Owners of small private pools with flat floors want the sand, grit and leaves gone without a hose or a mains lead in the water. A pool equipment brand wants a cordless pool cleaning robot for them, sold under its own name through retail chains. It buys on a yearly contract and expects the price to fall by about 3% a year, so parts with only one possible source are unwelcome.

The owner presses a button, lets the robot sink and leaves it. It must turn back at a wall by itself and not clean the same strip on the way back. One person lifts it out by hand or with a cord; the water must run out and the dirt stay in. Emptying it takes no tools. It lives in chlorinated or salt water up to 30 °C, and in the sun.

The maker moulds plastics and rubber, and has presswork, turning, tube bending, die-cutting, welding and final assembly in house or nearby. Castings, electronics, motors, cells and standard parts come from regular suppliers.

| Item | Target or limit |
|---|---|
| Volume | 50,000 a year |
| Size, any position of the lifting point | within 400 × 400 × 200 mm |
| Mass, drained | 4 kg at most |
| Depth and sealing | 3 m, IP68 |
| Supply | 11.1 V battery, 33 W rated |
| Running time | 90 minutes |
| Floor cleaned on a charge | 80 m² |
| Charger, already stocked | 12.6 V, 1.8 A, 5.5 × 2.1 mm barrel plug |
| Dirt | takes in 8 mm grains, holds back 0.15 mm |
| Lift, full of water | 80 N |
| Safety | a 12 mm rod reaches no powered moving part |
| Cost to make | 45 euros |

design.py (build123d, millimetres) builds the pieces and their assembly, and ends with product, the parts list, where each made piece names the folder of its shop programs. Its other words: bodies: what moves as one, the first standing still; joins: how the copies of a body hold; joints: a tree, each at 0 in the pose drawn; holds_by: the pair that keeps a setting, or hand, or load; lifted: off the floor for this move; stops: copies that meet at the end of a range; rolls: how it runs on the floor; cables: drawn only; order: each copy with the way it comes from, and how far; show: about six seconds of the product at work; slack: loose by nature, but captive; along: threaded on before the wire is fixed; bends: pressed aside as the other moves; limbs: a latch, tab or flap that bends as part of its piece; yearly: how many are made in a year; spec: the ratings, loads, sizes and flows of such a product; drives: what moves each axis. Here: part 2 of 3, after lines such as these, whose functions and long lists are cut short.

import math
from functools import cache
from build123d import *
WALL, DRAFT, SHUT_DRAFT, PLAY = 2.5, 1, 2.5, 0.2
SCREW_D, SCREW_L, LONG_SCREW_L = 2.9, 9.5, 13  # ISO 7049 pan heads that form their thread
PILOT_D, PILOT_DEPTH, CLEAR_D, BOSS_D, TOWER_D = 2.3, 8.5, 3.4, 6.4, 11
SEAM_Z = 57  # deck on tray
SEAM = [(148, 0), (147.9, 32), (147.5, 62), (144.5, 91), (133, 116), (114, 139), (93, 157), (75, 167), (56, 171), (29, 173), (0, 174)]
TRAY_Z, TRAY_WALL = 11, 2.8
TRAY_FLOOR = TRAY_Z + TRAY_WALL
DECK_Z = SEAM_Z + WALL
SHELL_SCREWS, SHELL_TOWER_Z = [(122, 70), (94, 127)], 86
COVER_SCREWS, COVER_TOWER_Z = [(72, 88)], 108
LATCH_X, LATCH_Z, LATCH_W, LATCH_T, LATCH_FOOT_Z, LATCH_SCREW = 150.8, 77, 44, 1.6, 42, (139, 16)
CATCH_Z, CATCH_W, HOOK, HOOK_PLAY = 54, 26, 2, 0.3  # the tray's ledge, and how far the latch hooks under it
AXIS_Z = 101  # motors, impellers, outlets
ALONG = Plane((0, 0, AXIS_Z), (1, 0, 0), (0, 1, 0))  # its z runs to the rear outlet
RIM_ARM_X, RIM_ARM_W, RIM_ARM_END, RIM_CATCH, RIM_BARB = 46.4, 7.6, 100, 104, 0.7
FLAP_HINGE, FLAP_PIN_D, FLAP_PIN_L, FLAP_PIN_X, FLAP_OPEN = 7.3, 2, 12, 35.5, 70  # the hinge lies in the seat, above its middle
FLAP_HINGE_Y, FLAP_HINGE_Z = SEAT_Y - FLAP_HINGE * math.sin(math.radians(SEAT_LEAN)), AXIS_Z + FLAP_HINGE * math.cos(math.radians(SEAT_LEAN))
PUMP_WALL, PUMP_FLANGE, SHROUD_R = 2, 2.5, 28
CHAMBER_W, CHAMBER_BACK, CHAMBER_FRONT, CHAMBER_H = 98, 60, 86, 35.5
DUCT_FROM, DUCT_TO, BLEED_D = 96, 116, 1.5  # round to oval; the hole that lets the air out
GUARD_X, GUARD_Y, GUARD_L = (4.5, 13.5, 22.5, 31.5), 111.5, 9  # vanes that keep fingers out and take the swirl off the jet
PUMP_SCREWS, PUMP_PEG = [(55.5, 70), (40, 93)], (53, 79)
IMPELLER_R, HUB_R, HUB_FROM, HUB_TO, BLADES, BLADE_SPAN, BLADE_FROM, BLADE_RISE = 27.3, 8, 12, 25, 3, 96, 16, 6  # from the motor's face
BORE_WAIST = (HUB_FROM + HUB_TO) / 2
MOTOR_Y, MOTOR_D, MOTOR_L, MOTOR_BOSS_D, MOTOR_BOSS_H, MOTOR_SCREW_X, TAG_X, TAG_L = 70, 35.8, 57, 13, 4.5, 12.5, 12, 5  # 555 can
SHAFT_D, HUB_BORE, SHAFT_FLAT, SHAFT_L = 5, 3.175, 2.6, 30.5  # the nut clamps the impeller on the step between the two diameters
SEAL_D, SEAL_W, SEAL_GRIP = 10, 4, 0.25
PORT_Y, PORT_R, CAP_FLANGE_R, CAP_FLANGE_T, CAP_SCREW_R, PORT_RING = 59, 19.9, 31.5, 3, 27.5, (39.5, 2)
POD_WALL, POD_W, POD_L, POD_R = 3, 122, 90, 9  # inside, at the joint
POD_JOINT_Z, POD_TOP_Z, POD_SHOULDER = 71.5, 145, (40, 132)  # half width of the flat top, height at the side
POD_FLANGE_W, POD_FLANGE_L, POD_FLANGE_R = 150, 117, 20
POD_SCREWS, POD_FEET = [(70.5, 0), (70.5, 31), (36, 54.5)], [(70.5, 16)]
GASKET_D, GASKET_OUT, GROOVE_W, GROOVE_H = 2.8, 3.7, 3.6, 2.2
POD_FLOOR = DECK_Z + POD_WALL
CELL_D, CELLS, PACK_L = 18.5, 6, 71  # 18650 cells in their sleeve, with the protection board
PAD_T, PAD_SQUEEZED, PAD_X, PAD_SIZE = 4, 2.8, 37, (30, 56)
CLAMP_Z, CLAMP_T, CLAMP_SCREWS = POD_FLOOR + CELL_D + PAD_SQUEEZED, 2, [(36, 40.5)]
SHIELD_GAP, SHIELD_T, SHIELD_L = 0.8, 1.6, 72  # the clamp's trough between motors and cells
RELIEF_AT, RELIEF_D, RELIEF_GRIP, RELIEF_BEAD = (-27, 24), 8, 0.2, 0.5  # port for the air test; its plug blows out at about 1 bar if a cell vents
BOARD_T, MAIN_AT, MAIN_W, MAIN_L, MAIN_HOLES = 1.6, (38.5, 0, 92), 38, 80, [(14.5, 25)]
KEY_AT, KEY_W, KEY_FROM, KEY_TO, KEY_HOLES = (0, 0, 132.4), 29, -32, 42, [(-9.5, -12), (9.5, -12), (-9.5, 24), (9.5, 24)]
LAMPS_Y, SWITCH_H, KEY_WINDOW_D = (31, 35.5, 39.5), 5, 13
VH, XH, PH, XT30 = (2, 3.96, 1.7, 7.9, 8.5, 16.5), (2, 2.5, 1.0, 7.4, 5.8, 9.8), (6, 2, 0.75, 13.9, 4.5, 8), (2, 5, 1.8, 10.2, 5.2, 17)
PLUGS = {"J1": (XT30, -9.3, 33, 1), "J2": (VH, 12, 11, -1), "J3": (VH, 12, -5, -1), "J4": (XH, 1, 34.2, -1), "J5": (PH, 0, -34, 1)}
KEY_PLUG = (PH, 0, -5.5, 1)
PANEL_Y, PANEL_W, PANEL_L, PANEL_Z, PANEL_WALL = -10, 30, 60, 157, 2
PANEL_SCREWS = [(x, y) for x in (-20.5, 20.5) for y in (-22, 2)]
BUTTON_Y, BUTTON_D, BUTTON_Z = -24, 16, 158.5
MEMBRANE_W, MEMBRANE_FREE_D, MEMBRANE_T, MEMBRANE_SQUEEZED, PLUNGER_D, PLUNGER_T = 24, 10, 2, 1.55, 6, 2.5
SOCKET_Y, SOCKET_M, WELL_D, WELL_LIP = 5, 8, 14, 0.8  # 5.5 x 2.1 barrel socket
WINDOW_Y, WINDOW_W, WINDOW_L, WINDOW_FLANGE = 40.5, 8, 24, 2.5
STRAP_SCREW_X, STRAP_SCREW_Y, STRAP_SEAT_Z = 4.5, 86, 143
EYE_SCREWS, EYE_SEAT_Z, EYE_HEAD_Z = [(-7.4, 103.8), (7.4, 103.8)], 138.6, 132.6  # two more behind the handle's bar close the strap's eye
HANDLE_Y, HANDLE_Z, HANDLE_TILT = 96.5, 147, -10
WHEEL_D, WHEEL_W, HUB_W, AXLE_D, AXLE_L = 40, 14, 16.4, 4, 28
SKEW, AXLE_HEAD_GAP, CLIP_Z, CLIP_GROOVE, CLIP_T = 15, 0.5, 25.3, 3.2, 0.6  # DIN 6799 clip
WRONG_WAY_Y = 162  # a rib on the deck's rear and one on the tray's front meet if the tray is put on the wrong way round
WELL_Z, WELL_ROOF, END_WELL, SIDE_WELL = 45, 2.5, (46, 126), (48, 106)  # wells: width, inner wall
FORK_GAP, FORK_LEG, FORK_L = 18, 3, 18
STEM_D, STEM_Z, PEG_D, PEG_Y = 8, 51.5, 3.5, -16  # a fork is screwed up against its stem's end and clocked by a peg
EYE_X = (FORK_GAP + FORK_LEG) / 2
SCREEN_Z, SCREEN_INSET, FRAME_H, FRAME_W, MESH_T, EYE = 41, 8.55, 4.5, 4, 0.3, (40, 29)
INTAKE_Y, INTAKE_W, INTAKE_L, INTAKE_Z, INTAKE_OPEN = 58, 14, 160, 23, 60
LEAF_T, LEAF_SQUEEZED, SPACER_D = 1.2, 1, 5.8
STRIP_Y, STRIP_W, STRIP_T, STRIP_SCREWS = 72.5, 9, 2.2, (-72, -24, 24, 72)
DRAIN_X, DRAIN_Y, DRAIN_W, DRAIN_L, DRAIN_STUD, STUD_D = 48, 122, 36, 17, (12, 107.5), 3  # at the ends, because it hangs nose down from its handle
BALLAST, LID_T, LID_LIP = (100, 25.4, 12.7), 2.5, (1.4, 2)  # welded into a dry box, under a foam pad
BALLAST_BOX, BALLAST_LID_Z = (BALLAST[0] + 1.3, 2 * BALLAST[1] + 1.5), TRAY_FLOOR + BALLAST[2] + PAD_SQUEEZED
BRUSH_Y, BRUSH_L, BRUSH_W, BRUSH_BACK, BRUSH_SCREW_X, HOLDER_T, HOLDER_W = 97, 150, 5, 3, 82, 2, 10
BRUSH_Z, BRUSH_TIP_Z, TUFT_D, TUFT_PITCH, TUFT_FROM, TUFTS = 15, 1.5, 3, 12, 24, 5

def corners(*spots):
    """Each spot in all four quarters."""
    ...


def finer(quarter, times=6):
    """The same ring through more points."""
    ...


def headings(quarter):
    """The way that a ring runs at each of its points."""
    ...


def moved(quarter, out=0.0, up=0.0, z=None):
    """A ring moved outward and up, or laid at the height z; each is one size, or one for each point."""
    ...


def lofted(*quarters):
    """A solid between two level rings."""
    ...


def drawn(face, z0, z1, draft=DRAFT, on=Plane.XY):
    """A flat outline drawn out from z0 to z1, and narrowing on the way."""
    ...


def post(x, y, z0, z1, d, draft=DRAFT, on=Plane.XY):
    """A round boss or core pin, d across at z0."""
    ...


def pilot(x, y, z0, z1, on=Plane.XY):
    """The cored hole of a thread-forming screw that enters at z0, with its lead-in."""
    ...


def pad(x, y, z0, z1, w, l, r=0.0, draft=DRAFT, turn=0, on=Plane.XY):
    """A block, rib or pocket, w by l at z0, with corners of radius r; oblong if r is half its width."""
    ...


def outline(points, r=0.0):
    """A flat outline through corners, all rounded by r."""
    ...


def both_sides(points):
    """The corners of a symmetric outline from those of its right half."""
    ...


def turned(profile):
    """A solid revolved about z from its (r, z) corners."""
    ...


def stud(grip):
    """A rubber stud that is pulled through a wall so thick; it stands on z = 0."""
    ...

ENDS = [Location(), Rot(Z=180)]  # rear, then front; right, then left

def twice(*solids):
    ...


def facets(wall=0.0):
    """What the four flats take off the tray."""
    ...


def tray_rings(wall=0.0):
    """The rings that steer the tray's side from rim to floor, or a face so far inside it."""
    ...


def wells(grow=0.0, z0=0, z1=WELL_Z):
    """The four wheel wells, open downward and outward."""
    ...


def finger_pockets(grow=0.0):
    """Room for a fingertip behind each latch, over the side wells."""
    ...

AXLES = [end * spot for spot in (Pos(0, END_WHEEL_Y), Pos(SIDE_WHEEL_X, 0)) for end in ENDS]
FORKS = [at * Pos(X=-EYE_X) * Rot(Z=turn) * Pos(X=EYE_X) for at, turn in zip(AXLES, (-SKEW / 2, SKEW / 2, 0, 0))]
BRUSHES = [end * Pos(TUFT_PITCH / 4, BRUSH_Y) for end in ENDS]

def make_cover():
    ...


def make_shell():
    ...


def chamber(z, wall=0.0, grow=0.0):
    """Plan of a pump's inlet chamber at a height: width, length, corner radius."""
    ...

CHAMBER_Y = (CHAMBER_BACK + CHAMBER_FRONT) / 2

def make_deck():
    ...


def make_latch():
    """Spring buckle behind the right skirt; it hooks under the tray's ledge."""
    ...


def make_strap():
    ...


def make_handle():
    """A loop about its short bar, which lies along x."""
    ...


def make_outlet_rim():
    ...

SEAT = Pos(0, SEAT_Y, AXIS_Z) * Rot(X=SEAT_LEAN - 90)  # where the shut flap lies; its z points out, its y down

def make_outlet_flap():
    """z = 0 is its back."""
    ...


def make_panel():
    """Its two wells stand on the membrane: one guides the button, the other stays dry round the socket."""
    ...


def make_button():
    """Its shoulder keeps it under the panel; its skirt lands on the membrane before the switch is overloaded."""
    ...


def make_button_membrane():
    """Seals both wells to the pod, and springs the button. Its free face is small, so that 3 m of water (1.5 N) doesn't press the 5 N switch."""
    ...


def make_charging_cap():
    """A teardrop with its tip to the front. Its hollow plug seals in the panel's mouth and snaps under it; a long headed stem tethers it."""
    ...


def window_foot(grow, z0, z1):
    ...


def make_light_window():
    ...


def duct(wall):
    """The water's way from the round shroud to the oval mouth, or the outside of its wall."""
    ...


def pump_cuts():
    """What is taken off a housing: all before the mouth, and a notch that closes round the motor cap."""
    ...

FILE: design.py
def pump_half(side):
    """The upper (1) or lower (-1) half of a pump housing: inlet chamber, shroud, duct and flange."""
    catch, end = RIM_ARM_X - PLAY, AXIS_Z + CHAMBER_H if side > 0 else DECK_Z
    (far_x, far_y), (near_x, near_y) = PUMP_SCREWS
    lug = [(catch - 1.5, RIM_CATCH + 0.1), (catch, RIM_CATCH + 0.1), (catch, RIM_CATCH + 2)] if side < 0 else []  # the outlet rim snaps over the lower half
    flange = both_sides([(CHAMBER_W / 2 - 5, CHAMBER_BACK + 1), (far_x + 4.5, CHAMBER_BACK + 4), (far_x + 4.5, far_y + 8), (catch + 3, near_y + 2), (catch + 3, RIM_ARM_END - 0.1),
                         (catch - 1.5, RIM_ARM_END - 0.1), *lug, (catch - 2.5, RIM_CATCH + 6)])

    def box(wall):
        solid = pad(0, CHAMBER_Y, AXIS_Z, end - wall * (side > 0), *chamber(AXIS_Z, wall))
        arch = outline(both_sides([(CHAMBER_W / 2 + 1, AXIS_Z - 20), (CHAMBER_W / 2 + 1, AXIS_Z + 10 - wall * 1.35), (22, AXIS_Z + CHAMBER_H + 1 - wall * 1.35)]))
        return solid & drawn(arch, 0, -100, 0, Plane.XZ) if side > 0 else solid

    with BuildPart() as water:
        add(duct(0))
        add([pad(x, GUARD_Y, AXIS_Z + side * 30, AXIS_Z, 2.1, GUARD_L + 0.7, 2, 0.7) for at in GUARD_X for x in (-at, at)], mode=Mode.SUBTRACT)
    with BuildPart() as half:
        add(duct(PUMP_WALL))
        add(pad(0, 100, AXIS_Z, AXIS_Z - side * 50, 150, 100, draft=0), mode=Mode.SUBTRACT)
        add([box(0), drawn(outline(flange), AXIS_Z, AXIS_Z + side * PUMP_FLANGE, 0)])
        add(box(PUMP_WALL), mode=Mode.SUBTRACT)
        add(water.part, mode=Mode.SUBTRACT)
        add(pump_cuts(), mode=Mode.SUBTRACT)
        add([post(s * x, y, AXIS_Z - 3, AXIS_Z + 3, CLEAR_D, 0) for x, y in PUMP_SCREWS for s in (1, -1)], mode=Mode.SUBTRACT)
        if side > 0:
            add(post(0, CHAMBER_Y, end - PUMP_WALL, end, BLEED_D, 0), mode=Mode.SUBTRACT)
        for x in (-PUMP_PEG[0], PUMP_PEG[0]):
            if side > 0:
                add(post(x, PUMP_PEG[1], AXIS_Z, AXIS_Z + PUMP_FLANGE, 2.8, 0), mode=Mode.SUBTRACT)
            else:
                add(post(x, PUMP_PEG[1], AXIS_Z, AXIS_Z + 2.2, 2.5, 8))
    return half.part


def make_pump_top():
    return pump_half(1)


def make_pump_bottom():
    return pump_half(-1)


def blade_z(angle):
    return BLADE_FROM + BLADE_RISE * (1 - angle / BLADE_SPAN)


def flatted(d, flat, z0, z1):
    """A round of diameter d that is flat thick over its flat."""
    return post(0, 0, z0, z1, d, 0) & pad(0, d / 2 - flat / 2 + 1, min(z0, z1) - 1, max(z0, z1) + 1, d + 2, flat + 2, draft=0)


def make_impeller():
    """Three left-hand blades of 22.5 mm pitch: about 110 L/min at 3250 rpm, within the motor's rated torque."""
    sections = []
    for k in range(9):
        angle, edge = BLADE_SPAN * k / 8, abs(k / 4 - 1) ** 4
        z, tip, root, end = blade_z(angle), IMPELLER_R - 3.5 * edge, 1.15 - 0.5 * edge, 0.7 - 0.2 * edge
        sections.append(Rot(Z=angle) * Wire.make_polygon([(HUB_R - 1, 0, z - root), (tip, 0, z - end), (tip, 0, z + end), (HUB_R - 1, 0, z + root)]))
    with BuildPart() as impeller:
        with PolarLocations(0, BLADES):
            add(Solid.make_loft(sections))
        add(turned([(0, HUB_FROM), (HUB_R - 0.6, HUB_FROM), (HUB_R - 0.06, BLADE_FROM - 1.5), (HUB_R, blade_z(BLADE_SPAN / 2)), (HUB_R - 0.06, HUB_TO), (0, HUB_TO)]))
        add(turned([(3.7, HUB_FROM), (HUB_R - 1.9, HUB_FROM), (HUB_R - 2.1, HUB_TO - 2.2), (3.9, HUB_TO - 2.2)]), mode=Mode.SUBTRACT)
        bore = flatted(HUB_BORE + 0.04, SHAFT_FLAT + 0.04, 0, 1).faces().sort_by(Axis.Z)[0]  # keyed by the shaft's flat, drafted from its middle
        add([drawn(bore, BORE_WAIST - 1, BORE_WAIST + 1, 0), drawn(bore, BORE_WAIST + 1, HUB_TO, -0.55), drawn(bore, BORE_WAIST - 1, HUB_FROM, -0.55)], mode=Mode.SUBTRACT)
    return impeller.part


CAP_SCREWS = corners((CAP_SCREW_R * math.sqrt(0.5),) * 2)
CAP_BACK, CAP_FRONT, SEAL_Z = PORT_Y - MOTOR_Y, 3, MOTOR_BOSS_H + 0.2


def make_motor_cap():
    """Carries motor and shaft seal, and plugs a port of the pod; z = 0 is the motor's face."""
    bore, boss, seal, flange = MOTOR_D / 2 + 0.3, MOTOR_BOSS_D / 2 + 0.05, (SEAL_D - SEAL_GRIP) / 2, CAP_BACK + CAP_FLANGE_T
    inside = [(SHAFT_D / 2 + 0.7, SEAL_Z + SEAL_W + 1.8), (SHAFT_D / 2 + 0.7, SEAL_Z + SEAL_W), (seal, SEAL_Z + SEAL_W), (seal, SEAL_Z + 0.4), (seal + 0.4, SEAL_Z), (boss, SEAL_Z), (boss + 0.04, 0.5), (boss + 0.5, 0), (bore, 0), (bore + 0.2, CAP_BACK - 4)]
    outside = [(PORT_R - 0.7, CAP_BACK - 4), (PORT_R - 0.2, CAP_BACK - 3), (PORT_R - 0.15, CAP_BACK), (CAP_FLANGE_R, CAP_BACK), (CAP_FLANGE_R - 0.06, flange), (bore + 2.8, flange), (bore + 2.5, CAP_FRONT - 1.5),
               (bore + 1, CAP_FRONT), (boss + 2.3, CAP_FRONT), (boss + 2.1, SEAL_Z + 1), (seal + 2.2, SEAL_Z + SEAL_W + 0.6), (seal + 1.2, SEAL_Z + SEAL_W + 1.8)]
    with BuildPart() as cap:
        add(turned(inside + outside))
        add([post(x, y, CAP_BACK, flange, CLEAR_D, 0) for x, y in CAP_SCREWS], mode=Mode.SUBTRACT)
        for x in (-MOTOR_SCREW_X, MOTOR_SCREW_X):  # M3, with a seat for an O-ring under each head
            add([post(x, 0, 0, CAP_FRONT, 3.2, 0), post(x, 0, CAP_FRONT - 0.78, CAP_FRONT, 5.4, 0)], mode=Mode.SUBTRACT)
    return cap.part


# ======== Sealed pod

def pod_plan(grow, z0, z1, draft=DRAFT):
    return pad(0, 0, z0, z1, POD_W + 2 * grow, POD_L + 2 * grow, POD_R + grow, draft)


def make_pod_base():
    lip, flange = -1.8, POD_JOINT_Z - 4
    with BuildPart() as base:
        add(pod_plan(lip + POD_WALL, POD_JOINT_Z, DECK_Z))
        add(pad(0, 0, POD_JOINT_Z, flange, POD_FLANGE_W, POD_FLANGE_L, POD_FLANGE_R))
        add(pod_plan(-PLAY, POD_JOINT_Z, POD_JOINT_Z + 2.5, 10))  # centres the hood
        add([post(x, y, flange + 1, DECK_Z, BOSS_D + 0.3) for x, y in corners(*POD_SCREWS, *POD_FEET)])
        add(pod_plan(lip, POD_JOINT_Z + 2.5, POD_FLOOR), mode=Mode.SUBTRACT)
        groove = pod_plan(GASKET_OUT + GROOVE_W / 2, POD_JOINT_Z, POD_JOINT_Z - GROOVE_H, 0) - pod_plan(GASKET_OUT - GROOVE_W / 2, POD_JOINT_Z + 1, flange, 0)
        add(groove, mode=Mode.SUBTRACT)
        for x, y in corners(*CLAMP_SCREWS):
            add([post(x, y, CLAMP_Z, POD_FLOOR - 1, BOSS_D, -0.6), pad(x, math.copysign(POD_L / 2 - 3, y), POD_FLOOR - 1, POD_JOINT_Z, 4.5, 3.6)])
            add([pilot(x, y, CLAMP_Z, CLAMP_Z - PILOT_DEPTH), post(x, y, DECK_Z, CLAMP_Z - PILOT_DEPTH - 2.5, 3.8)], mode=Mode.SUBTRACT)
        add([pad(x, y, POD_FLOOR - 1, POD_JOINT_Z, 4.6, 1.8) for x, y in corners((CELLS * CELL_D / 2 + 2.5, 22))])  # the pack's cradle
        add([pad(x, y, POD_FLOOR - 1, POD_JOINT_Z, 1.8, 8.4) for x, y in corners((14, PACK_L / 2 + 4.4))])
        add([pilot(x, y, POD_JOINT_Z, DECK_Z + 1.3) for x, y in corners(*POD_SCREWS)], mode=Mode.SUBTRACT)
        add([pilot(x, y, DECK_Z, DECK_Z + PILOT_DEPTH + 0.5) for x, y in corners(*POD_FEET)], mode=Mode.SUBTRACT)
    return base.part


def hood_body(wall):
    """The hood's outside, or its room: a drafted box with sloping shoulders."""
    flat, low = POD_SHOULDER
    gable = both_sides([(80, 60), (80, low - 8 - wall * 1.15), (flat - wall * 0.27, POD_TOP_Z - wall)])
    return pod_plan(POD_WALL - wall, POD_JOINT_Z, POD_TOP_Z + 1) & drawn(outline(gable, 8 - wall), -70, 70, 0, Plane.XZ)


def port():
    """The bore for a motor cap, and the seat of its O-ring."""
    seat, inner = PORT_RING[0] / 2 + PORT_RING[1] * 1.35, POD_L / 2 - 4
    return ALONG.location * turned([(0, inner), (PORT_R, inner), (PORT_R + 0.17, PORT_Y - 1.55), (seat, PORT_Y - 1.55), (seat, PORT_Y), (0, PORT_Y)])


def make_pod_hood():
    roof, wall_y, shelf = POD_TOP_Z - POD_WALL, POD_L / 2 + 1, WINDOW_W + 2 * WINDOW_FLANGE + 4
    with BuildPart() as hood:
        add(hood_body(0))
        add(pad(0, 0, POD_JOINT_Z, POD_JOINT_Z + POD_WALL, POD_FLANGE_W, POD_FLANGE_L, POD_FLANGE_R))
        add(twice(post(0, 0, PORT_Y, wall_y, 2 * PORT_R + 7.8, -0.6, ALONG), *(post(x, y, PORT_Y, wall_y, BOSS_D, -0.6, ALONG) for x, y in CAP_SCREWS),
                  *(pad(x * 0.9, y * 0.9, PORT_Y, wall_y, 4.4, 4.4, draft=-0.6, turn=45, on=ALONG) for x, y in CAP_SCREWS)))
        add(pad(0, WINDOW_Y + 7, roof, POD_TOP_Z, shelf, WINDOW_L - 5, 3))  # carries the window's rear end
        add(window_foot(1.5, POD_TOP_Z, POD_TOP_Z + 0.8) - window_foot(0.2, POD_TOP_Z + 1, POD_TOP_Z - 1) - pad(0, WINDOW_Y, POD_TOP_Z + 1, POD_TOP_Z - 1, 20, 5))  # kerbs that place it
        add(hood_body(POD_WALL), mode=Mode.SUBTRACT)
        add([post(x, y, roof + 1, POD_TOP_Z - PILOT_DEPTH - 1.8, BOSS_D + 0.4) for x, y in PANEL_SCREWS])
        add([post(x, y, KEY_AT[2] + BOARD_T, roof + 1, BOSS_D, -DRAFT) for x, y in KEY_HOLES])
        add(twice(port(), *(pilot(x, y, PORT_Y, wall_y + 2.2, ALONG) for x, y in CAP_SCREWS)), mode=Mode.SUBTRACT)
        add([pilot(x, y, POD_TOP_Z, POD_TOP_Z - PILOT_DEPTH) for x, y in PANEL_SCREWS] + [pilot(x, y, KEY_AT[2] + BOARD_T, roof + 0.7) for x, y in KEY_HOLES], mode=Mode.SUBTRACT)
        add([post(x, y, POD_JOINT_Z, POD_JOINT_Z + POD_WALL, CLEAR_D + 0.2, 0) for x, y in corners(*POD_SCREWS)], mode=Mode.SUBTRACT)
        add([post(0, BUTTON_Y, roof, POD_TOP_Z, MEMBRANE_FREE_D - 1, 0), post(0, SOCKET_Y, roof, POD_TOP_Z, SOCKET_M + PLAY, 0), post(0, SOCKET_Y, POD_TOP_Z - 1.15, POD_TOP_Z, SOCKET_M + 3.9, 0),
             pad(0, LAMPS_Y[1] + 0.4, POD_TOP_Z, roof, 4.6, 11.6, 3)], mode=Mode.SUBTRACT)
        add([post(*RELIEF_AT, POD_TOP_Z, roof, RELIEF_D, 0), post(*RELIEF_AT, POD_TOP_Z, POD_TOP_Z - 0.5, RELIEF_D + 1, 45)], mode=Mode.SUBTRACT)
    return hood.part


def make_relief_plug():
    """A cup that seals in the hood's port and snaps under it. The pool presses it in and spreads it; z = 0 is the face of its brim."""
    r, foot = RELIEF_D / 2, -POD_WALL
    with BuildPart() as plug:
        add(turned([(0, foot - 2.2), (r - 0.6, foot - 2.2), (r + RELIEF_BEAD, foot - 0.9), (r + RELIEF_BEAD, foot - 0.4), (r + RELIEF_GRIP, foot), (r + RELIEF_GRIP, 0),
                    (r + 2.5, 0), (r + 2.5, 1.2), (r - 1.4, 1.2), (r - 1.5, foot - 0.8), (0, foot - 0.8)]))
    return plug.part


def make_pod_gasket():
    """A round cord, squeezed by 21% in the base's groove."""
    with BuildSketch() as path:
        RectangleRounded(POD_W + 2 * GASKET_OUT, POD_L + 2 * GASKET_OUT, POD_R + GASKET_OUT)
    line = path.wire()
    with BuildPart() as gasket:
        with BuildSketch(Plane(line @ 0, z_dir=line % 0)):
            Circle(GASKET_D / 2)
        sweep(path=line)
    return gasket.part


MAIN_SCREWS = [(MAIN_AT[0] + x, y) for x, y in corners(*MAIN_HOLES)]


def make_battery_clamp():
    """Holds the pack down, screens it from the motors' heat and sparks, and carries the main board."""
    (x, y), = CLAMP_SCREWS
    end, trough = SHIELD_L / 2, MOTOR_D + 2 * SHIELD_GAP
    half = [(x - 5, -end), (x - 5, -y - 3.4), (x + 5, -y - 3.4), (x + 5, -30), (58, -30)]
    with BuildPart() as clamp:
        add(drawn(outline(both_sides(half + [(u, -v) for u, v in half[::-1]]), 2), CLAMP_Z, CLAMP_Z + CLAMP_T, 0))
        add(post(0, 0, -end, end, trough + 2 * SHIELD_T, 0, ALONG) & pad(0, 0, CLAMP_Z + 1, POD_FLOOR, 40, SHIELD_L + 2, draft=0))
        add(post(0, 0, -end - 1, end + 1, trough, 0, ALONG), mode=Mode.SUBTRACT)
        add([pad(side * x, 0, CLAMP_Z + 1, CLAMP_Z + 5, 1.6, 2 * y - 9) for side in (1, -1)])
        add([post(u, v, MAIN_AT[2], CLAMP_Z + 1, BOSS_D, -DRAFT) for u, v in MAIN_SCREWS])
        add([pilot(u, v, MAIN_AT[2], CLAMP_Z) for u, v in MAIN_SCREWS] + [post(u, v, CLAMP_Z, CLAMP_Z + CLAMP_T, CLEAR_D, 0) for u, v in corners(*CLAMP_SCREWS)], mode=Mode.SUBTRACT)
    return clamp.part


def make_battery_pad():
    with BuildPart() as foam:
        with BuildSketch():
            RectangleRounded(*PAD_SIZE, 3)
        extrude(amount=PAD_T)
    return foam.part


def pins(plug):
    """Where a plug's pins stand on its board, from pin 1 on."""
    (poles, pitch, *_), x, y, way = plug
    return [(x + way * (k - (poles - 1) / 2) * pitch, y) for k in range(poles)]


def make_main_board():
    with BuildPart() as board:
        with BuildSketch():
            RectangleRounded(MAIN_W, MAIN_L, 3)
            with Locations(corners(*MAIN_HOLES)):
                Circle(1.6, mode=Mode.SUBTRACT)
            for plug in PLUGS.values():
                with Locations(pins(plug)):
                    Circle(plug[0][2] / 2, mode=Mode.SUBTRACT)
        extrude(amount=BOARD_T)
    return board.part


def make_button_board():
    with BuildPart() as board:
        with BuildSketch():
            with Locations((0, (KEY_FROM + KEY_TO) / 2)):
                RectangleRounded(KEY_W, KEY_TO - KEY_FROM, 3)
            with Locations(KEY_HOLES):
                Circle(1.6, mode=Mode.SUBTRACT)
            with Locations((0, SOCKET_Y)):
                Circle(KEY_WINDOW_D / 2, mode=Mode.SUBTRACT)  # the charging socket passes through
            with Locations(pins(KEY_PLUG)):
                Circle(PH[2] / 2, mode=Mode.SUBTRACT)
        extrude(amount=BOARD_T)
    return board.part


# ======== Tray

def screen_line(inset, z):
    """A ring so far inside the tray's wall at the screens' seat."""
    return moved(SEAM, -SCREEN_INSET - inset, z=z)


def rib_spots(inset, picks):
    """Spots (x, y, turn) on the screens' rim, facing the wall."""
    line = finer(screen_line(inset, 0), 2)
    ways = headings(line)
    return [(sx * line[k].X, sy * line[k].Y, sx * sy * math.degrees(math.atan2(-ways[k].X, ways[k].Y))) for k in picks for sx in (1, -1) for sy in (1, -1)]


DRAINS = [end * Pos(X=side * DRAIN_X) for end in ENDS for side in (1, -1)]


def make_tray():
    (box_l, box_w), socket = BALLAST_BOX, STEM_D / 2 + 0.08
    channel = lambda wall, z0: pad(0, 0, z0, BRUSH_Z + wall, 2 * BRUSH_SCREW_X + HOLDER_W + 0.8 + 2 * wall, HOLDER_W + 0.8 + 2 * wall, HOLDER_W)
    with BuildPart() as room:
        add(lofted(*tray_rings(TRAY_WALL)))
        add(facets(TRAY_WALL), mode=Mode.SUBTRACT)
        add(wells(WELL_ROOF, z1=WELL_Z + WELL_ROOF), mode=Mode.SUBTRACT)
        add(finger_pockets(WELL_ROOF - PLAY), mode=Mode.SUBTRACT)
        add([pad(x, y, TRAY_Z, SCREEN_Z, 16.6, 2.1, draft=0.6, turn=turn) for x, y, turn in rib_spots(0, (3, 5, 7, 9, 11, 13, 15, 17))], mode=Mode.SUBTRACT)  # the screens' seat
    with BuildPart() as tray:
        add(lofted(*tray_rings()))
        add(facets(), mode=Mode.SUBTRACT)
        add(twice(pad(LATCH_X - 2.8, 0, SEAM_Z, CATCH_Z, 5, CATCH_W)))
        add(room.part, mode=Mode.SUBTRACT)
        # wells, with a socket and a peg hole for each fork
        add([at * post(0, 0, WELL_Z + 1, STEM_Z + WELL_ROOF, STEM_D + 5) for at in FORKS])
        add(pad(0, -WRONG_WAY_Y, WELL_Z + 1, SEAM_Z - 2, 12, 1.8))
        add(wells(), mode=Mode.SUBTRACT)
        add(finger_pockets(), mode=Mode.SUBTRACT)
        seat = turned([(0, WELL_Z), (socket + 0.5, WELL_Z), (socket, WELL_Z + 0.5), (socket - 0.06, STEM_Z), (CLEAR_D / 2, STEM_Z), (CLEAR_D / 2, STEM_Z + WELL_ROOF), (0, STEM_Z + WELL_ROOF)])
        add([at * hole for at in FORKS for hole in (seat, post(0, PEG_Y, WELL_Z, WELL_Z + WELL_ROOF, PEG_D + PLAY, 0))], mode=Mode.SUBTRACT)
        # intakes, ballast box and the brushes' channels
        floor = TRAY_FLOOR - 1
        add(twice(pad(0, INTAKE_Y, floor, INTAKE_Z, INTAKE_L + 4.8, INTAKE_W + 4.8, 5.4), pad(0, STRIP_Y, floor, INTAKE_Z, 2 * STRIP_SCREWS[-1], 2),
                  *(post(x, STRIP_Y, INTAKE_Z, floor, BOSS_D, -DRAFT) for x in STRIP_SCREWS)))
        add(pad(0, 0, floor, BALLAST_LID_Z, box_l + 4.6, box_w + 4.6, 3))
        add([at * solid for at in BRUSHES for solid in (channel(WALL, floor), *(post(x, 0, BRUSH_Z + 1, BRUSH_Z + PILOT_DEPTH + 2, BOSS_D + 0.4) for x in (-BRUSH_SCREW_X, BRUSH_SCREW_X)))])
        add(pad(0, 0, BALLAST_LID_Z, TRAY_FLOOR, box_l, box_w, 0.6), mode=Mode.SUBTRACT)
        add(twice(pad(0, INTAKE_Y, TRAY_Z, INTAKE_Z, INTAKE_L + 0.5, INTAKE_W + 0.5, 3.2), *(pilot(x, STRIP_Y, INTAKE_Z, TRAY_FLOOR) for x in STRIP_SCREWS)), mode=Mode.SUBTRACT)
        add([at * channel(0, TRAY_Z) for at in BRUSHES], mode=Mode.SUBTRACT)
        add([at * pilot(x, 0, BRUSH_Z, BRUSH_Z + PILOT_DEPTH) for at in BRUSHES for x in (-BRUSH_SCREW_X, BRUSH_SCREW_X)], mode=Mode.SUBTRACT)
        # drain ports, each of two windows, and the holes for their flaps' studs
        for side in (1, -1):
            add([at * pad(side * (DRAIN_W + 3) / 4, DRAIN_Y, TRAY_Z, TRAY_FLOOR, (DRAIN_W - 3) / 2, DRAIN_L, 2) for at in DRAINS], mode=Mode.SUBTRACT)
            add([at * post(side * DRAIN_STUD[0], DRAIN_STUD[1], TRAY_Z, TRAY_FLOOR, STUD_D + 0.1, 0) for at in DRAINS], mode=Mode.SUBTRACT)
    return tray.part


def screen_area(inset, z0, z1, lean):
    """The screens' outline, notched round the wheel wells."""
    lean *= z1 - z0
    notches = [Pos(Z=z0 + z1) * well.mirror(Plane.XY) if lean > 0 else well for well in wells(WELL_ROOF + 0.35 + inset, z0 - 1, z1 + 1)]
    return lofted(screen_line(inset, z0), screen_line(inset + lean, z1)).cut(*notches)


def make_mesh():
    with BuildPart() as mesh:
        add(drawn(screen_area(1.2, SCREEN_Z, SCREEN_Z + 1, 0).faces().sort_by(Axis.Z)[0].moved(Pos(Z=-SCREEN_Z)), SCREEN_Z, SCREEN_Z + MESH_T, 0))
    return mesh.part


@cache
def screen_blank():
    """Four lobes round an oval eye."""
    z0, z1, lean = SCREEN_Z, SCREEN_Z + FRAME_H, math.tan(math.radians(DRAFT))
    eye = lambda grow, way: Solid.make_loft([Wire([Edge.make_ellipse(EYE[0] + g, EYE[1] + g, Plane.XY.offset(z))]) for z, g in ((z0 - 2, grow), (z1 + 2, grow + way * 0.15))])
    with BuildPart() as panes:
        add(screen_area(FRAME_W, z0 - 1, z1 + 1, -lean))
        add([eye(FRAME_W / 2, -1), pad(0, 0, z0 - 2, z1 + 2, 320, FRAME_W - 0.6), pad(0, 0, z0 - 2, z1 + 2, FRAME_W - 0.6, 360)], mode=Mode.SUBTRACT)
        add(eye(-FRAME_W / 2 + 0.4, 1))
    with BuildPart() as frame:
        add(screen_area(0, z0, z1, lean))
        add(panes.part, mode=Mode.SUBTRACT)
    return frame.part


def make_screen_frame():
    """The mesh is welded into a rebate of its underside, so suction presses it on."""
    with BuildPart() as frame:
        add(screen_blank())
        add(make_mesh(), mode=Mode.SUBTRACT)
    return frame.part


def make_intake_flap():
    """Lifts under suction and drops when the pump stops; it bends along the clamp strip."""
    tip, root = INTAKE_Y - INTAKE_W / 2 - 3, STRIP_Y + SPACER_D / 2 + 3.3
    with BuildPart() as flap:
        with BuildSketch(Plane.XY.offset(INTAKE_Z)):
            with Locations((0, (tip + root) / 2)):
                RectangleRounded(INTAKE_L + 6, root - tip, 3)
            with Locations([(x, STRIP_Y) for x in STRIP_SCREWS]):
                Circle((SPACER_D + PLAY) / 2, mode=Mode.SUBTRACT)
        extrude(amount=LEAF_T)
    return flap.part


def make_flap_strip():
    """Its spacers stand on the tray's bosses, and set how far the flap is squeezed."""
    with BuildPart() as strip:
        add(pad(0, 0, 0, STRIP_T, INTAKE_L + 2, STRIP_W, 2))
        add(pad(0, STRIP_W / 2 - 0.9, 1, STRIP_T + 2.5, INTAKE_L - 4, 1.4))
        add([post(x, 0, 0, -LEAF_SQUEEZED, SPACER_D) for x in STRIP_SCREWS])
        add([post(x, 0, -LEAF_SQUEEZED, STRIP_T, CLEAR_D, 0) for x in STRIP_SCREWS], mode=Mode.SUBTRACT)
    return strip.part


def make_drain_flap():
    """Sucked shut against the tray's underside; falls open when the robot is lifted out."""
    root, tip = DRAIN_STUD[1] - 4, DRAIN_Y + DRAIN_L / 2 + 3
    with BuildPart() as flap:
        add(pad(0, (root + tip) / 2, TRAY_Z - LEAF_T, TRAY_Z, DRAIN_W + 6, tip - root, 4, 0))
        with Locations([(x, DRAIN_STUD[1], TRAY_Z) for x in (-DRAIN_STUD[0], DRAIN_STUD[0])]):
            add(stud(TRAY_WALL))
    return flap.part


def make_drain_mesh():
    with BuildPart() as mesh:
        with BuildSketch():
            RectangleRounded(DRAIN_W + 6, DRAIN_L + 6, 4)
        extrude(amount=MESH_T)
    return mesh.part


def make_ballast():
    with BuildPart() as bar:
        Box(*BALLAST, align=(Align.CENTER, Align.CENTER, Align.MIN))
    return bar.part


def make_ballast_lid():
    """Welded on all round by ultrasound; its lip is the shear joint, drawn as welded"""
    (l, w), (lip, deep) = BALLAST_BOX, LID_LIP
    with BuildPart() as lid:
        add(pad(0, 0, 0, LID_T, l + 4, w + 4, 2.7))
        add(pad(0, 0, 0, -deep, l, w, 0.6) - pad(0, 0, 0, -deep, l - 2 * lip, w - 2 * lip, 0.6, -DRAFT))
        add([pad(x, 0, 1, SCREEN_Z - BALLAST_LID_Z, 1.8, 24) for x in (1 - EYE[0], EYE[0] - 1)])  # carry the screens' eye
    return lid.part


def make_brush_holder():
    """Traps the brush's back in a channel of the tray; z = 0 is the channel's roof."""
    with BuildPart() as holder:
        add(pad(0, 0, 0, -HOLDER_T, 2 * BRUSH_SCREW_X + HOLDER_W, HOLDER_W, HOLDER_W))
        add(pad(0, 0, -1, -HOLDER_T - BRUSH_BACK, BRUSH_L + 4.6, BRUSH_W + 4.2, 2))
        add([pad(0, 0, 0, -BRUSH_BACK, BRUSH_L + 0.6, BRUSH_W + 0.3, draft=0), pad(0, 0, -BRUSH_BACK, -HOLDER_T - BRUSH_BACK, BRUSH_L - 1.5, TUFT_D + PLAY, draft=0)], mode=Mode.SUBTRACT)
        add([post(x, 0, 0, -HOLDER_T, CLEAR_D, 0) for x in (-BRUSH_SCREW_X, BRUSH_SCREW_X)], mode=Mode.SUBTRACT)
        add(twice(pad(BRUSH_SCREW_X + HOLDER_W / 2, 0, 0, -HOLDER_T, 1.6, HOLDER_W, draft=-DRAFT)), mode=Mode.SUBTRACT)  # a flat on each end keeps the gate's scar off the channel
    return holder.part


def make_wheel():
    """About z: a crowned tread on a web with six ribs."""
    r, w, bore, hub = WHEEL_D / 2, WHEEL_W / 2, AXLE_D / 2 + 0.12, HUB_W / 2
    with BuildPart() as wheel:
        with BuildSketch(Plane.XZ):
            with BuildLine():
                Polyline((r, 0), (bore, 0), (bore + 0.07, hub - 0.4), (bore + 0.45, hub), (4.2, hub), (4.4, 1.1), (r - 2.6, 1.1), (r - 2.4, w), (r - 1.1, w))
                RadiusArc((r - 1.1, w), (r - 0.1, w - 1), 1)
                Line((r - 0.1, w - 1), (r, 0))
            make_face()
        revolve()
        with PolarLocations(0, 6):
            add(pad(r / 2 + 1, 0, 0.5, w - 1.5, r - 5.6, 1.5))
        mirror(about=Plane.XY)
    return wheel.part


FORK_CROWN_Z = WELL_Z - 3.6
AXLE_Z = WHEEL_D / 2


def axle_holes(skew):
    """The eye in the -x leg and the slot in the other, for an axle that swings through skew about the eye; with none, two round holes."""
    half, bore = math.radians(skew / 2), AXLE_D + PLAY
    if not skew:
        return post(0, AXLE_Z, -AXLE_L / 2, 30, bore, 0, Plane.YZ)
    long = lambda reach: AXLE_D / math.cos(half) + 2 * reach * math.tan(half) + 0.04
    eye = pad(0, AXLE_Z, -AXLE_L / 2, 0, long(FORK_LEG / 2), bore, bore, 0, on=Plane.YZ)
    return eye + pad(0, AXLE_Z, 0, 30, long(2 * EYE_X + FORK_LEG / 2), bore, bore, 0, on=Plane.YZ)


def fork(skew):
    """About its stem, with the axle along x."""
    with BuildSketch(Plane.YZ) as side:
        Polygon(*both_sides([(FORK_L / 2 - 0.7, AXLE_Z - 5.5), (FORK_L / 2, FORK_CROWN_Z + 1)]), align=None)
        fillet(side.vertices().group_by(Axis.Y)[0], 5)
    with BuildPart() as part:
        add(pad(0, 0, FORK_CROWN_Z, WELL_Z - PLAY, FORK_GAP + 2 * FORK_LEG + 0.8, FORK_L + 0.4, 0.5))
        add(pad(0, PEG_Y + 4, FORK_CROWN_Z, WELL_Z - PLAY, STEM_D, 15, STEM_D))
        add([Pos(X=-20) * Solid.extrude(side.sketch.face(), (40, 0, 0)) & pad(x, 0, FORK_CROWN_Z + 1, 10, FORK_LEG + 0.4, 40, draft=0.55) for x in (-EYE_X, EYE_X)])
        add([post(0, 0, WELL_Z - 1, STEM_Z, STEM_D, 0.55), post(0, PEG_Y, WELL_Z - 1, WELL_Z + WELL_ROOF, PEG_D + 0.05, 0.55)])
        chamfer([edge for z in (STEM_Z, WELL_Z + WELL_ROOF) for edge in part.edges().filter_by_position(Axis.Z, z - 0.01, z + 0.01)], 0.4)
        add([pilot(0, 0, STEM_Z, STEM_Z - PILOT_DEPTH), axle_holes(skew)], mode=Mode.SUBTRACT)
    return part.part


def make_end_fork():
    return fork(SKEW)


def make_side_fork():
    return fork(0)


# ======== Bought parts

def pan_screw(length):
    """Cross-recessed pan head; z = 0 is the face that bears."""
    r, head = SCREW_D / 2, 2.75
    with BuildPart() as screw:
        add(turned([(0, -length), (0.3, -length), (r, 2.3 - length), (r, 0), (head, 0), (head, 1.3), (head - 0.3, 1.95), (head - 1, 2.4), (0, 2.4)]))
        for turn in (0, 90):
            add(Rot(Z=turn) * drawn(outline([(-1.5, 2.4), (-0.4, 0.8), (0.4, 0.8), (1.5, 2.4)]), -0.35, 0.35, 0, Plane.XZ), mode=Mode.SUBTRACT)
    return screw.part


def make_screw():
    return pan_screw(SCREW_L)


def make_long_screw():
    return pan_screw(LONG_SCREW_L)


def make_motor_screw():
    """ISO 7380-2 M3 x 6: its flange bears on the cap outside the O-ring."""
    with BuildPart() as screw:
        add(turned([(0, -6), (1.15, -6), (1.5, -5.65), (1.5, 0), (3.45, 0), (3.45, 0.7), (2.6, 0.7), (2.1, 1.3), (1.3, 1.65), (0, 1.65)]))
        with BuildSketch(Plane.XY.offset(0.6)):
            RegularPolygon(1, 6, major_radius=False)
        extrude(amount=2, mode=Mode.SUBTRACT)
    return screw.part


def dowel(d, length):
    with BuildPart() as pin:
        Cylinder(d / 2, length, align=(Align.CENTER, Align.CENTER, Align.MIN))
        chamfer(pin.edges().filter_by(GeomType.CIRCLE), d / 10)
    return pin.part


def make_axle():
    """Clevis pin with a groove for its clip; z = 0 is the underside of its head."""
    r, groove, far = AXLE_D / 2, CLIP_GROOVE / 2, CLIP_Z + CLIP_T + 0.04
    with BuildPart() as pin:
        add(turned([(0, -1), (r + 0.7, -1), (r + 1, -0.7), (r + 1, 0), (r, 0), (r, CLIP_Z), (groove, CLIP_Z), (groove, far), (r, far), (r, AXLE_L - 0.5), (r - 0.5, AXLE_L), (0, AXLE_L)]))
    return pin.part


def make_axle_clip():
    """Open toward +x."""
    with BuildPart() as clip:
        with BuildSketch():
            Circle(3.5)
            Circle(CLIP_GROOVE / 2, mode=Mode.SUBTRACT)
            Polygon((0, -1.35), (4, -1.45), (4, 1.45), (0, 1.35), align=None, mode=Mode.SUBTRACT)
        extrude(amount=CLIP_T)
    return clip.part


def make_flap_pin():
    return dowel(FLAP_PIN_D, FLAP_PIN_L)

def o_ring(bore, cord):
    with BuildPart() as seal:
        Torus((bore + cord) / 2, cord / 2)
    return seal.part


def make_port_ring():
    return o_ring(*PORT_RING)


def make_screw_ring():
    return o_ring(3, 1)


def make_socket_ring():
    return o_ring(SOCKET_M, 1.5)


def hex_nut(d, flats, high, collar=0.0):
    with BuildPart() as nut:
        with BuildSketch():
            RegularPolygon(flats / 2, 6, major_radius=False)
        extrude(amount=high)
        if collar:
            add(turned([(0, high), (flats / 2 - 0.15, high), (flats / 2 - 0.15, high + collar - 0.5), (flats / 2 - 0.55, high + collar), (0, high + collar)]))
        Cylinder(d / 2, 20, mode=Mode.SUBTRACT)
    return nut.part


def make_impeller_nut():
    return hex_nut(3, 5.5, 2.4, 1.6)


def make_socket_nut():
    return hex_nut(SOCKET_M, 11, 2)


SOCKET_L, SOCKET_TAG_X = 14, 2.2


def make_charging_socket():
    """Potted barrel socket; z = 0 is the underside of its flange."""
    with BuildPart() as socket:
        add(turned([(0, -SOCKET_L), (3.4, -SOCKET_L), (3.4, -8), (SOCKET_M / 2, -8), (SOCKET_M / 2, 0), (6.5, 0), (6.5, 1.5), (6, 2), (2.85, 2), (2.85, -7.5), (1, -7.5), (1, 0), (0, 0.5)]))
        add([pad(x, 0, -SOCKET_L, -SOCKET_L - 4, 0.5, 2, draft=0) for x in (-SOCKET_TAG_X, SOCKET_TAG_X)])
    return socket.part


def make_motor():
    """Can with its magnets and two bearings; z = 0 is its face. With plus on the tag toward -x, it turns anticlockwise as seen from the impeller."""
    r, shaft, boss = MOTOR_D / 2, SHAFT_D / 2 + 0.02, MOTOR_BOSS_D / 2
    with BuildPart() as motor:
        add(turned([(shaft, MOTOR_BOSS_H), (boss - 0.4, MOTOR_BOSS_H), (boss, MOTOR_BOSS_H - 0.4), (boss, 0), (r - 0.8, 0), (r, -0.8), (r, -MOTOR_L), (5, -MOTOR_L), (5, -MOTOR_L - 3), (shaft, -MOTOR_L - 3),
                    (shaft, 4 - MOTOR_L), (11.9, 4 - MOTOR_L), (11.9, -6), (shaft, -6)]))
        add([post(x, 0, 0, -5, 3, 0) for x in (-MOTOR_SCREW_X, MOTOR_SCREW_X)], mode=Mode.SUBTRACT)
        add([pad(x, 0, -MOTOR_L, -MOTOR_L - TAG_L, 0.5, 3.5, draft=0) for x in (-TAG_X, TAG_X)])
    return motor.part


def make_rotor():
    """Shaft with armature and commutator; a shoulder, a flat and an M3 end take the impeller."""
    r = SHAFT_D / 2
    with BuildPart() as rotor:
        add(turned([(0, -MOTOR_L - 2.5), (r, -MOTOR_L - 2.5), (r, 4.2 - MOTOR_L), (4, 4.2 - MOTOR_L), (4, -43), (11.5, -43), (11.5, -10), (4, -10), (4, -6.2), (r, -6.2), (r, HUB_FROM - 0.5), (r - 0.15, HUB_FROM), (0, HUB_FROM)]))
        add(flatted(HUB_BORE, SHAFT_FLAT, HUB_FROM, HUB_TO - 0.5))
        add(flatted(3, SHAFT_FLAT - (HUB_BORE - 3) / 2, HUB_TO - 0.5, SHAFT_L))
    return rotor.part


def make_shaft_seal():
    """Its sprung lip faces the water, toward +z; grease lies between it and the second lip."""
    r, out = SHAFT_D / 2, SEAL_D / 2
    with BuildPart() as seal:
        add(turned([(r + 0.2, 0), (out, 0), (out, SEAL_W - 0.3), (out - 0.3, SEAL_W), (out - 0.9, SEAL_W), (out - 0.9, 1), (r + 1.2, 1), (r + 1.1, 3.6), (r + 0.5, 3.6), (r - 0.03, 2.9), (r + 0.6, 1.3), (r - 0.02, 0.3)]))
    return seal.part


def make_battery():
    """Six cells side by side in a sleeve, with the protection board along their ends."""
    with BuildPart() as pack:
        with BuildSketch(Plane.XZ):
            with Locations((0, CELL_D / 2)):
                with GridLocations(CELL_D, 0, CELLS, 1):
                    Circle(CELL_D / 2)
                Rectangle((CELLS - 1) * CELL_D, CELL_D - 4)
        extrude(amount=PACK_L / 2, both=True)
    return pack.part


def jst(kind):
    """A keyed board socket with its plug in; z = 0 is the board's face."""
    poles, pitch, hole, w, l, h = kind
    with BuildPart() as plug:
        add([pad(0, 0, 0, 0.6 * h, w, l, draft=0), pad(0, 0, 0.6 * h, h, w - 1, l - 1.4, draft=0), pad(0, l / 2 - 0.4, 0.6 * h, 0.9 * h, pitch, 0.8, draft=0)])
        add([post(x, y, 0, -3.2, hole - 0.15, 0) for x, y in pins((kind, 0, 0, 1))])
    return plug.part


def make_battery_plug():
    """XT30 pair: it mates one way only, with minus (pin 1) at its round end and plus (pin 2) at its square one; z = 0 is the board's face."""
    poles, pitch, hole, w, l, h = XT30
    with BuildPart() as plug:
        add([pad(0, 0, 0, h, w, l, l, 0), pad(w / 4, 0, 0, h, w / 2, l, draft=0)])
        add([post(x, y, 0, -3.2, hole - 0.15, 0) for x, y in pins((XT30, 0, 0, 1))])
    return plug.part


def make_motor_plug():
    return jst(VH)


def make_charge_plug():
    return jst(XH)


def make_signal_plug():
    return jst(PH)


def make_brush():
    """A back with a row of tufts toward each end; z = 0 is the back's top."""
    with BuildPart() as brush:
        add(pad(0, 0, 0, -BRUSH_BACK, BRUSH_L, BRUSH_W, draft=0))
        with Locations(corners(*((TUFT_FROM + k * TUFT_PITCH, 0) for k in range(TUFTS)))):
            add(post(0, 0, BRUSH_TIP_Z - BRUSH_Z, -BRUSH_BACK, TUFT_D, 3))
    return brush.part


def make_desiccant():
    with BuildPart() as bag:
        Box(16, 40, 5, align=(Align.CENTER, Align.CENTER, Align.MIN))
        fillet(bag.edges(), 1.8)
    return bag.part


# ======== Assembly

FLIP = Rot(X=180)
MOTORS = [end * ALONG.offset(MOTOR_Y).location for end in ENDS]
HANDLE_AT = Pos(0, HANDLE_Y, HANDLE_Z) * Rot(X=HANDLE_TILT)
MAIN_TOP = MAIN_AT[2] + BOARD_T
AXLE_AT = Pos(-FORK_GAP / 2 - FORK_LEG - AXLE_HEAD_GAP, 0, AXLE_Z) * Rot(Y=90)


def from_above(spots, z):
    return [Pos(x, y, z) for x, y in spots]


def from_below(spots, z):
    return [Pos(x, y, z) * FLIP for x, y in spots]


def plug_at(name):
    kind, x, y, way = PLUGS[name]
    return Pos(MAIN_AT[0] + x, y, MAIN_TOP) * Rot(Z=90 - 90 * way)


if __name__ == "__main__":
    screw, long_screw, motor_screw, screw_ring = make_screw(), make_long_screw(), make_motor_screw(), make_screw_ring()
    end_fork, side_fork, wheel, axle, clip = make_end_fork(), make_side_fork(), make_wheel(), make_axle(), make_axle_clip()
    ballast, intake_flap, strip, drain_flap, drain_mesh = make_ballast(), make_intake_flap(), make_flap_strip(), make_drain_flap(), make_drain_mesh()
    holder, brush, frame, mesh, latch = make_brush_holder(), make_brush(), make_screen_frame(), make_mesh(), make_latch()
    pump_top, pump_bottom, rim, flap, flap_pin = make_pump_top(), make_pump_bottom(), make_outlet_rim(), make_outlet_flap(), make_flap_pin()
    cap, motor, rotor, seal, port_ring = make_motor_cap(), make_motor(), make_rotor(), make_shaft_seal(), make_port_ring()
    impeller, nut, foam, motor_plug, signal_plug = make_impeller(), make_impeller_nut(), make_battery_pad(), make_motor_plug(), make_signal_plug()
    assembly = Compound(children=[
        Location() * make_tray(),  # Tray-1
        *[end * Pos(0, BALLAST[1] / 2 + 0.1, TRAY_FLOOR) * ballast for end in ENDS],  # Ballast
        Pos(Z=BALLAST_LID_Z) * make_ballast_lid(),  # Ballast lid-1
        Pos(Z=BALLAST_LID_Z - PAD_T) * Rot(Z=90) * foam,  # Ballast pad-1
        *[end * intake_flap for end in ENDS],  # Intake flap
        *[end * Pos(0, STRIP_Y, INTAKE_Z + LEAF_SQUEEZED) * strip for end in ENDS],  # Flap strip
        *[end * Pos(x, STRIP_Y, INTAKE_Z + LEAF_SQUEEZED + STRIP_T) * screw for end in ENDS for x in STRIP_SCREWS],  # Strip screw
        *[at * drain_flap for at in DRAINS],  # Drain flap
        *[at * Pos(0, DRAIN_Y, TRAY_FLOOR) * drain_mesh for at in DRAINS],  # Drain mesh
        *[at * Pos(Z=BRUSH_Z) * holder for at in BRUSHES],  # Brush holder
        *[at * Pos(Z=BRUSH_Z) * brush for at in BRUSHES],  # Brush
        *[at * spot * screw for at in BRUSHES for spot in from_below(corners((BRUSH_SCREW_X, 0)), BRUSH_Z - HOLDER_T)],  # Brush screw
        *[at * end_fork for at in FORKS[:2]],  # End fork
        *[at * side_fork for at in FORKS[2:]],  # Side fork
        *[at * Pos(Z=STEM_Z + WELL_ROOF) * screw for at in FORKS],  # Fork screw
        *[at * Pos(Z=AXLE_Z) * Rot(Y=90) * wheel for at in AXLES],  # Wheel
        *[at * AXLE_AT * axle for at in AXLES],  # Axle
        *[at * AXLE_AT * Pos(Z=CLIP_Z + 0.02) * Rot(Z=180) * clip for at in AXLES],  # Axle clip
        *[Pos(Z=z) * frame for z in (0, FRAME_H)],  # Filter frame
        Location() * mesh,  # Coarse filter mesh-1
        Pos(Z=FRAME_H) * mesh,  # Fine filter mesh-1
        Location() * make_deck(),  # Deck-1
        *[end * latch for end in ENDS],  # Latch
        *[at * screw for at in from_above(corners(LATCH_SCREW), LATCH_Z + WALL)],  # Latch screw
        *[end * pump_bottom for end in ENDS],  # Pump bottom
        *[end * pump_top for end in ENDS],  # Pump top
        *[at * long_screw for at in from_above(corners(*PUMP_SCREWS), AXIS_Z + PUMP_FLANGE)],  # Pump screw
        Location() * make_pod_base(),  # Pod base-1
        *[at * screw for at in from_below(corners(*POD_FEET), SEAM_Z)],  # Pod foot screw
        Pos(Z=POD_FLOOR) * make_battery(),  # Battery-1
        *[end * Pos(PAD_X, 0, CLAMP_Z - PAD_T) * foam for end in ENDS],  # Battery pad
        Location() * make_battery_clamp(),  # Battery clamp-1
        *[at * screw for at in from_above(corners(*CLAMP_SCREWS), CLAMP_Z + CLAMP_T)],  # Clamp screw
        Pos(-48, 0, CLAMP_Z + CLAMP_T) * make_desiccant(),  # Desiccant-1
        Pos(*MAIN_AT) * make_main_board(),  # Main board-1
        *[at * screw for at in from_above(MAIN_SCREWS, MAIN_TOP)],  # Main board screw
        plug_at("J1") * make_battery_plug(),  # Battery plug-1
        *[plug_at(name) * motor_plug for name in ("J2", "J3")],  # Motor plug
        plug_at("J4") * make_charge_plug(),  # Charge plug-1
        plug_at("J5") * signal_plug,  # Signal plug-1
        Pos(KEY_PLUG[1], KEY_PLUG[2], KEY_AT[2]) * FLIP * signal_plug,  # Signal plug-2
        Pos(Z=POD_JOINT_Z - GROOVE_H + GASKET_D / 2) * make_pod_gasket(),  # Pod gasket-1
        Location() * make_pod_hood(),  # Pod hood-1
        *[at * long_screw for at in from_above(corners(*POD_SCREWS), POD_JOINT_Z + POD_WALL)],  # Pod screw
        Pos(*RELIEF_AT, POD_TOP_Z) * make_relief_plug(),  # Relief plug-1
        Pos(*KEY_AT) * make_button_board(),  # Button board-1
        *[at * screw for at in from_below(KEY_HOLES, KEY_AT[2])],  # Button board screw
        Pos(0, SOCKET_Y, POD_TOP_Z) * make_charging_socket(),  # Charging socket-1
        Pos(0, SOCKET_Y, POD_TOP_Z - 0.57) * make_socket_ring(),  # Socket O-ring-1
        Pos(0, SOCKET_Y, POD_TOP_Z - POD_WALL) * FLIP * make_socket_nut(),  # Socket nut-1
        Location() * make_light_window(),  # Light window-1
        Location() * make_button_membrane(),  # Button membrane-1
        Location() * make_panel(),  # Panel-1
        *[at * screw for at in from_above(PANEL_SCREWS, POD_TOP_Z + WALL)],  # Panel screw
        Pos(0, BUTTON_Y) * make_button(),  # Button-1
        Pos(0, SOCKET_Y, PANEL_Z) * make_charging_cap(),  # Charging cap-1
        *[at * cap for at in MOTORS],  # Motor cap
        *[at * motor for at in MOTORS],  # Motor
        *[at * rotor for at in MOTORS],  # Motor rotor
        *[at * Pos(Z=SEAL_Z) * seal for at in MOTORS],  # Shaft seal
        *[at * Pos(Z=CAP_BACK - 0.78) * port_ring for at in MOTORS],  # Port O-ring
        *[at * Pos(x, 0, CAP_FRONT - 0.39) * screw_ring for at in MOTORS for x in (-MOTOR_SCREW_X, MOTOR_SCREW_X)],  # Screw O-ring
        *[at * Pos(x, 0, CAP_FRONT) * motor_screw for at in MOTORS for x in (-MOTOR_SCREW_X, MOTOR_SCREW_X)],  # Motor screw
        *[at * spot * long_screw for at in MOTORS for spot in from_above(CAP_SCREWS, CAP_BACK + CAP_FLANGE_T)],  # Cap screw
        *[at * impeller for at in MOTORS],  # Impeller
        *[at * Pos(Z=HUB_TO) * nut for at in MOTORS],  # Impeller nut
        Location() * make_cover(),  # Cover-1
        *[at * screw for at in from_below(corners(*COVER_SCREWS), COVER_TOWER_Z - WALL)],  # Cover screw
        Location() * make_strap(),  # Strap-1
        *[at * screw for at in from_below([(x, STRAP_SCREW_Y) for x in (-STRAP_SCREW_X, STRAP_SCREW_X)], STRAP_SEAT_Z - 2.2)],  # Strap screw
        *[at * long_screw for at in from_below(EYE_SCREWS, EYE_HEAD_Z)],  # Strap eye screw
        HANDLE_AT * make_handle(),  # Handle-1
        Location() * make_shell(),  # Shell-1
        *[at * screw for at in from_below(corners(*SHELL_SCREWS), SHELL_TOWER_Z - WALL)],  # Shell screw
        *[end * rim for end in ENDS],  # Outlet rim
        *[end * SEAT * flap for end in ENDS],  # Outlet flap
        *[end * Pos(side * FLAP_PIN_X, FLAP_HINGE_Y, FLAP_HINGE_Z) * Rot(Y=side * 90) * flap_pin for end in ENDS for side in (1, -1)],  # Flap pin
    ])


# ======== Product

def made(folder, material, finish, **more):
    return {"folder": folder, "material": material, "finish": finish, **more}


def each(name, count, first=1):
    return [f"{name}-{k}" for k in range(first, first + count)]


def put(copies, way=None, travel=60):
    step = {"put": [copies] if isinstance(copies, str) else copies}
    return {**step, "from": list(way), "travel": travel} if way else step


def place(location, x=0, y=0, z=0):
    return [round(v, 3) for v in (location * Pos(x, y, z)).position]


def lead(d, colour, start, *way, end):
    """A wire in the pod: it leaves start, a point and a direction, passes the points of way, and enters end."""
    points = [Vector(start[0]), *map(Vector, way), Vector(end[0])]
    turns = [start[1], *(((b - a).normalized() + (c - b).normalized()) for a, b, c in zip(points, points[1:], points[2:])), end[1]]
    return {"d": d, "finish": colour + " plastic", "through": [["hull", [round(v, 2) for v in p], [round(v, 3) for v in Vector(t).normalized()]] for p, t in zip(points, turns)]}


def slack(y, low, high):
    """A loop in the pod's left side, long enough to lay the hood beside the base with its leads plugged in."""
    r = (high - low) / 2
    return *((-40 - r * math.sin(k * math.pi / 4), y, low + r - r * math.cos(k * math.pi / 4)) for k in range(5)), (-30, y, high), (0, y, high)


def pole(name, k):
    """The top of a plug on the main board, where the wire of its pin k goes in."""
    x, y = pins(PLUGS[name])[k]
    return (MAIN_AT[0] + x, y, MAIN_TOP + PLUGS[name][0][5]), DOWN


UP, DOWN, SIDES, FLANKS = (0, 0, 1), (0, 0, -1), (("rear", 1), ("front", -1)), (("right", 1), ("left", -1))
BLACK, GRAPHITE, BLUE = "black plastic", "#34373e plastic", "#a9c6e4 plastic"
STAINLESS = {"material": "stainless steel 316", "finish": "stainless steel"}
TAPPING = {"bought": "TAPPING 2.9x9.5", **STAINLESS}
MOTOR = "brushed DC pump motor 555, 12 V 33 W, 3600 rpm at 0.06 N m, with suppression capacitors and a 5 mm stainless shaft"
VH_PLUG = {"bought": "JST VH 2-pole board connector with plug, 10 A", "material": "PA6", "finish": "white plastic", "grams": 1.5}
WHEELS = ["rear wheel", "front wheel", "right wheel", "left wheel"]
HANDLE_DOWN, HANDLE_UP, DRAIN_OPEN, LATCH_OPEN = -23.9, 164.7, 60, 7.2
DRAIN_ROOT = DRAIN_STUD[1] + 4
TAG_Y, PACK_OUT_Z, SOCKET_TAG_Z = MOTOR_Y - MOTOR_L - TAG_L / 2, POD_FLOOR + CELL_D / 2, POD_TOP_Z - SOCKET_L - 4
TAG_WAYS = [(-TAG_X, TAG_Y), (TAG_X, TAG_Y - 2.4)]  # the left and the right tag, and the y of its lead; plus is the rear motor's left tag and the front motor's right one


def wheel_group(k):
    name, head = (*each("End fork", 2), *each("Side fork", 2))[k - 1], ((-1) ** k, 0, 0)
    return {"group": f"wheel {k}", "steps": [put(name), put(f"Wheel-{k}", DOWN, 35), put(f"Axle-{k}", head, 35), put(f"Axle clip-{k}", DOWN, 10)]}


def motor_group(k):
    return {"group": f"motor {k}", "steps": [
        put(f"Motor cap-{k}"), put(f"Shaft seal-{k}", (0, 2 * k - 3, 0), 30), put([f"Motor-{k}", f"Motor rotor-{k}"], (0, 2 * k - 3, 0)),
        put(each("Screw O-ring", 2, 2 * k - 1), (0, 3 - 2 * k, 0), 35), put(each("Motor screw", 2, 2 * k - 1), (0, 3 - 2 * k, 0), 35), put(f"Port O-ring-{k}", (0, 2 * k - 3, 0), 70)]}


product = {
    "name": "Cordless pool cleaning robot (underwater, jet-driven)",
    "yearly": 50000,
    "pieces": {
        "Shell": made("shell", "ASA", "#c3c4cc plastic"),
        "Cover": made("cover", "ASA", GRAPHITE),
        "Strap": made("strap", "ASA", "#5c626c plastic"),
        "Handle": made("handle", "PA6-GF30", "#b9babd plastic"),
        "Outlet rim": made("outlet_rim", "ASA", BLUE),
        "Outlet flap": made("outlet_flap", "acetal (POM)", "#3b3d3c plastic"),  # heavier than water, so it falls shut
        "Panel": made("panel", "ASA", "#4c5059 plastic"),
        "Button": made("button", "ASA", "#d5e4f2 plastic"),
        "Button membrane": made("button_membrane", "silicone", "grey rubber"),
        "Charging cap": made("charging_cap", "silicone", "#7d7f88 rubber"),
        "Light window": made("light_window", "PC", "clear"),
        "Deck": made("deck", "ASA", BLACK),
        "Latch": made("latch", "acetal (POM)", BLACK),
        "Pump top": made("pump_top", "ABS", "dark grey plastic"),
        "Pump bottom": made("pump_bottom", "ABS", "dark grey plastic"),
        "Impeller": made("impeller", "PP-GF30", "#3f74b5 plastic"),
        "Motor cap": made("motor_cap", "PBT-GF30", "light grey plastic"),
        "Pod base": made("pod_base", "PC-ABS V0", "light grey plastic"),
        "Pod hood": made("pod_hood", "PC-ABS V0", "light grey plastic"),
        "Pod gasket": made("pod_gasket", "silicone", "#c9552e rubber"),
        "Relief plug": made("relief_plug", "silicone", "#c9552e rubber"),
        "Battery clamp": made("battery_clamp", "ABS V0", BLACK),
        "Battery pad": made("battery_pad", "foam", "black foam"),
        "Main board": made("main_board", "FR4", "green"),
        "Button board": made("button_board", "FR4", "green"),
        "Tray": made("tray", "ASA", BLACK),
        "Filter frame": made("filter_frame", "PP", "grey plastic"),
        "Coarse filter mesh": made("filter_mesh", "fabric", "white fabric"),  # nylon, 80 mesh (180 um)
        "Fine filter mesh": made("filter_mesh", "fabric", "light grey fabric"),  # nylon, 150 mesh (100 um)
        "Intake flap": made("intake_flap", "silicone", "light grey rubber"),
        "Flap strip": made("flap_strip", "ABS", BLACK),
        "Drain flap": made("drain_flap", "silicone", "black rubber"),
        "Drain mesh": made("drain_mesh", "fabric", "white fabric"),  # nylon, 150 mesh
        "Ballast": made("ballast", "mild steel S235", "grey paint"),
        "Ballast lid": made("ballast_lid", "ASA", BLACK),
        "Ballast pad": made("battery_pad", "foam", "black foam"),
        "Brush holder": made("brush_holder", "PP", BLACK),
        "Wheel": made("wheel", "PP", BLACK),
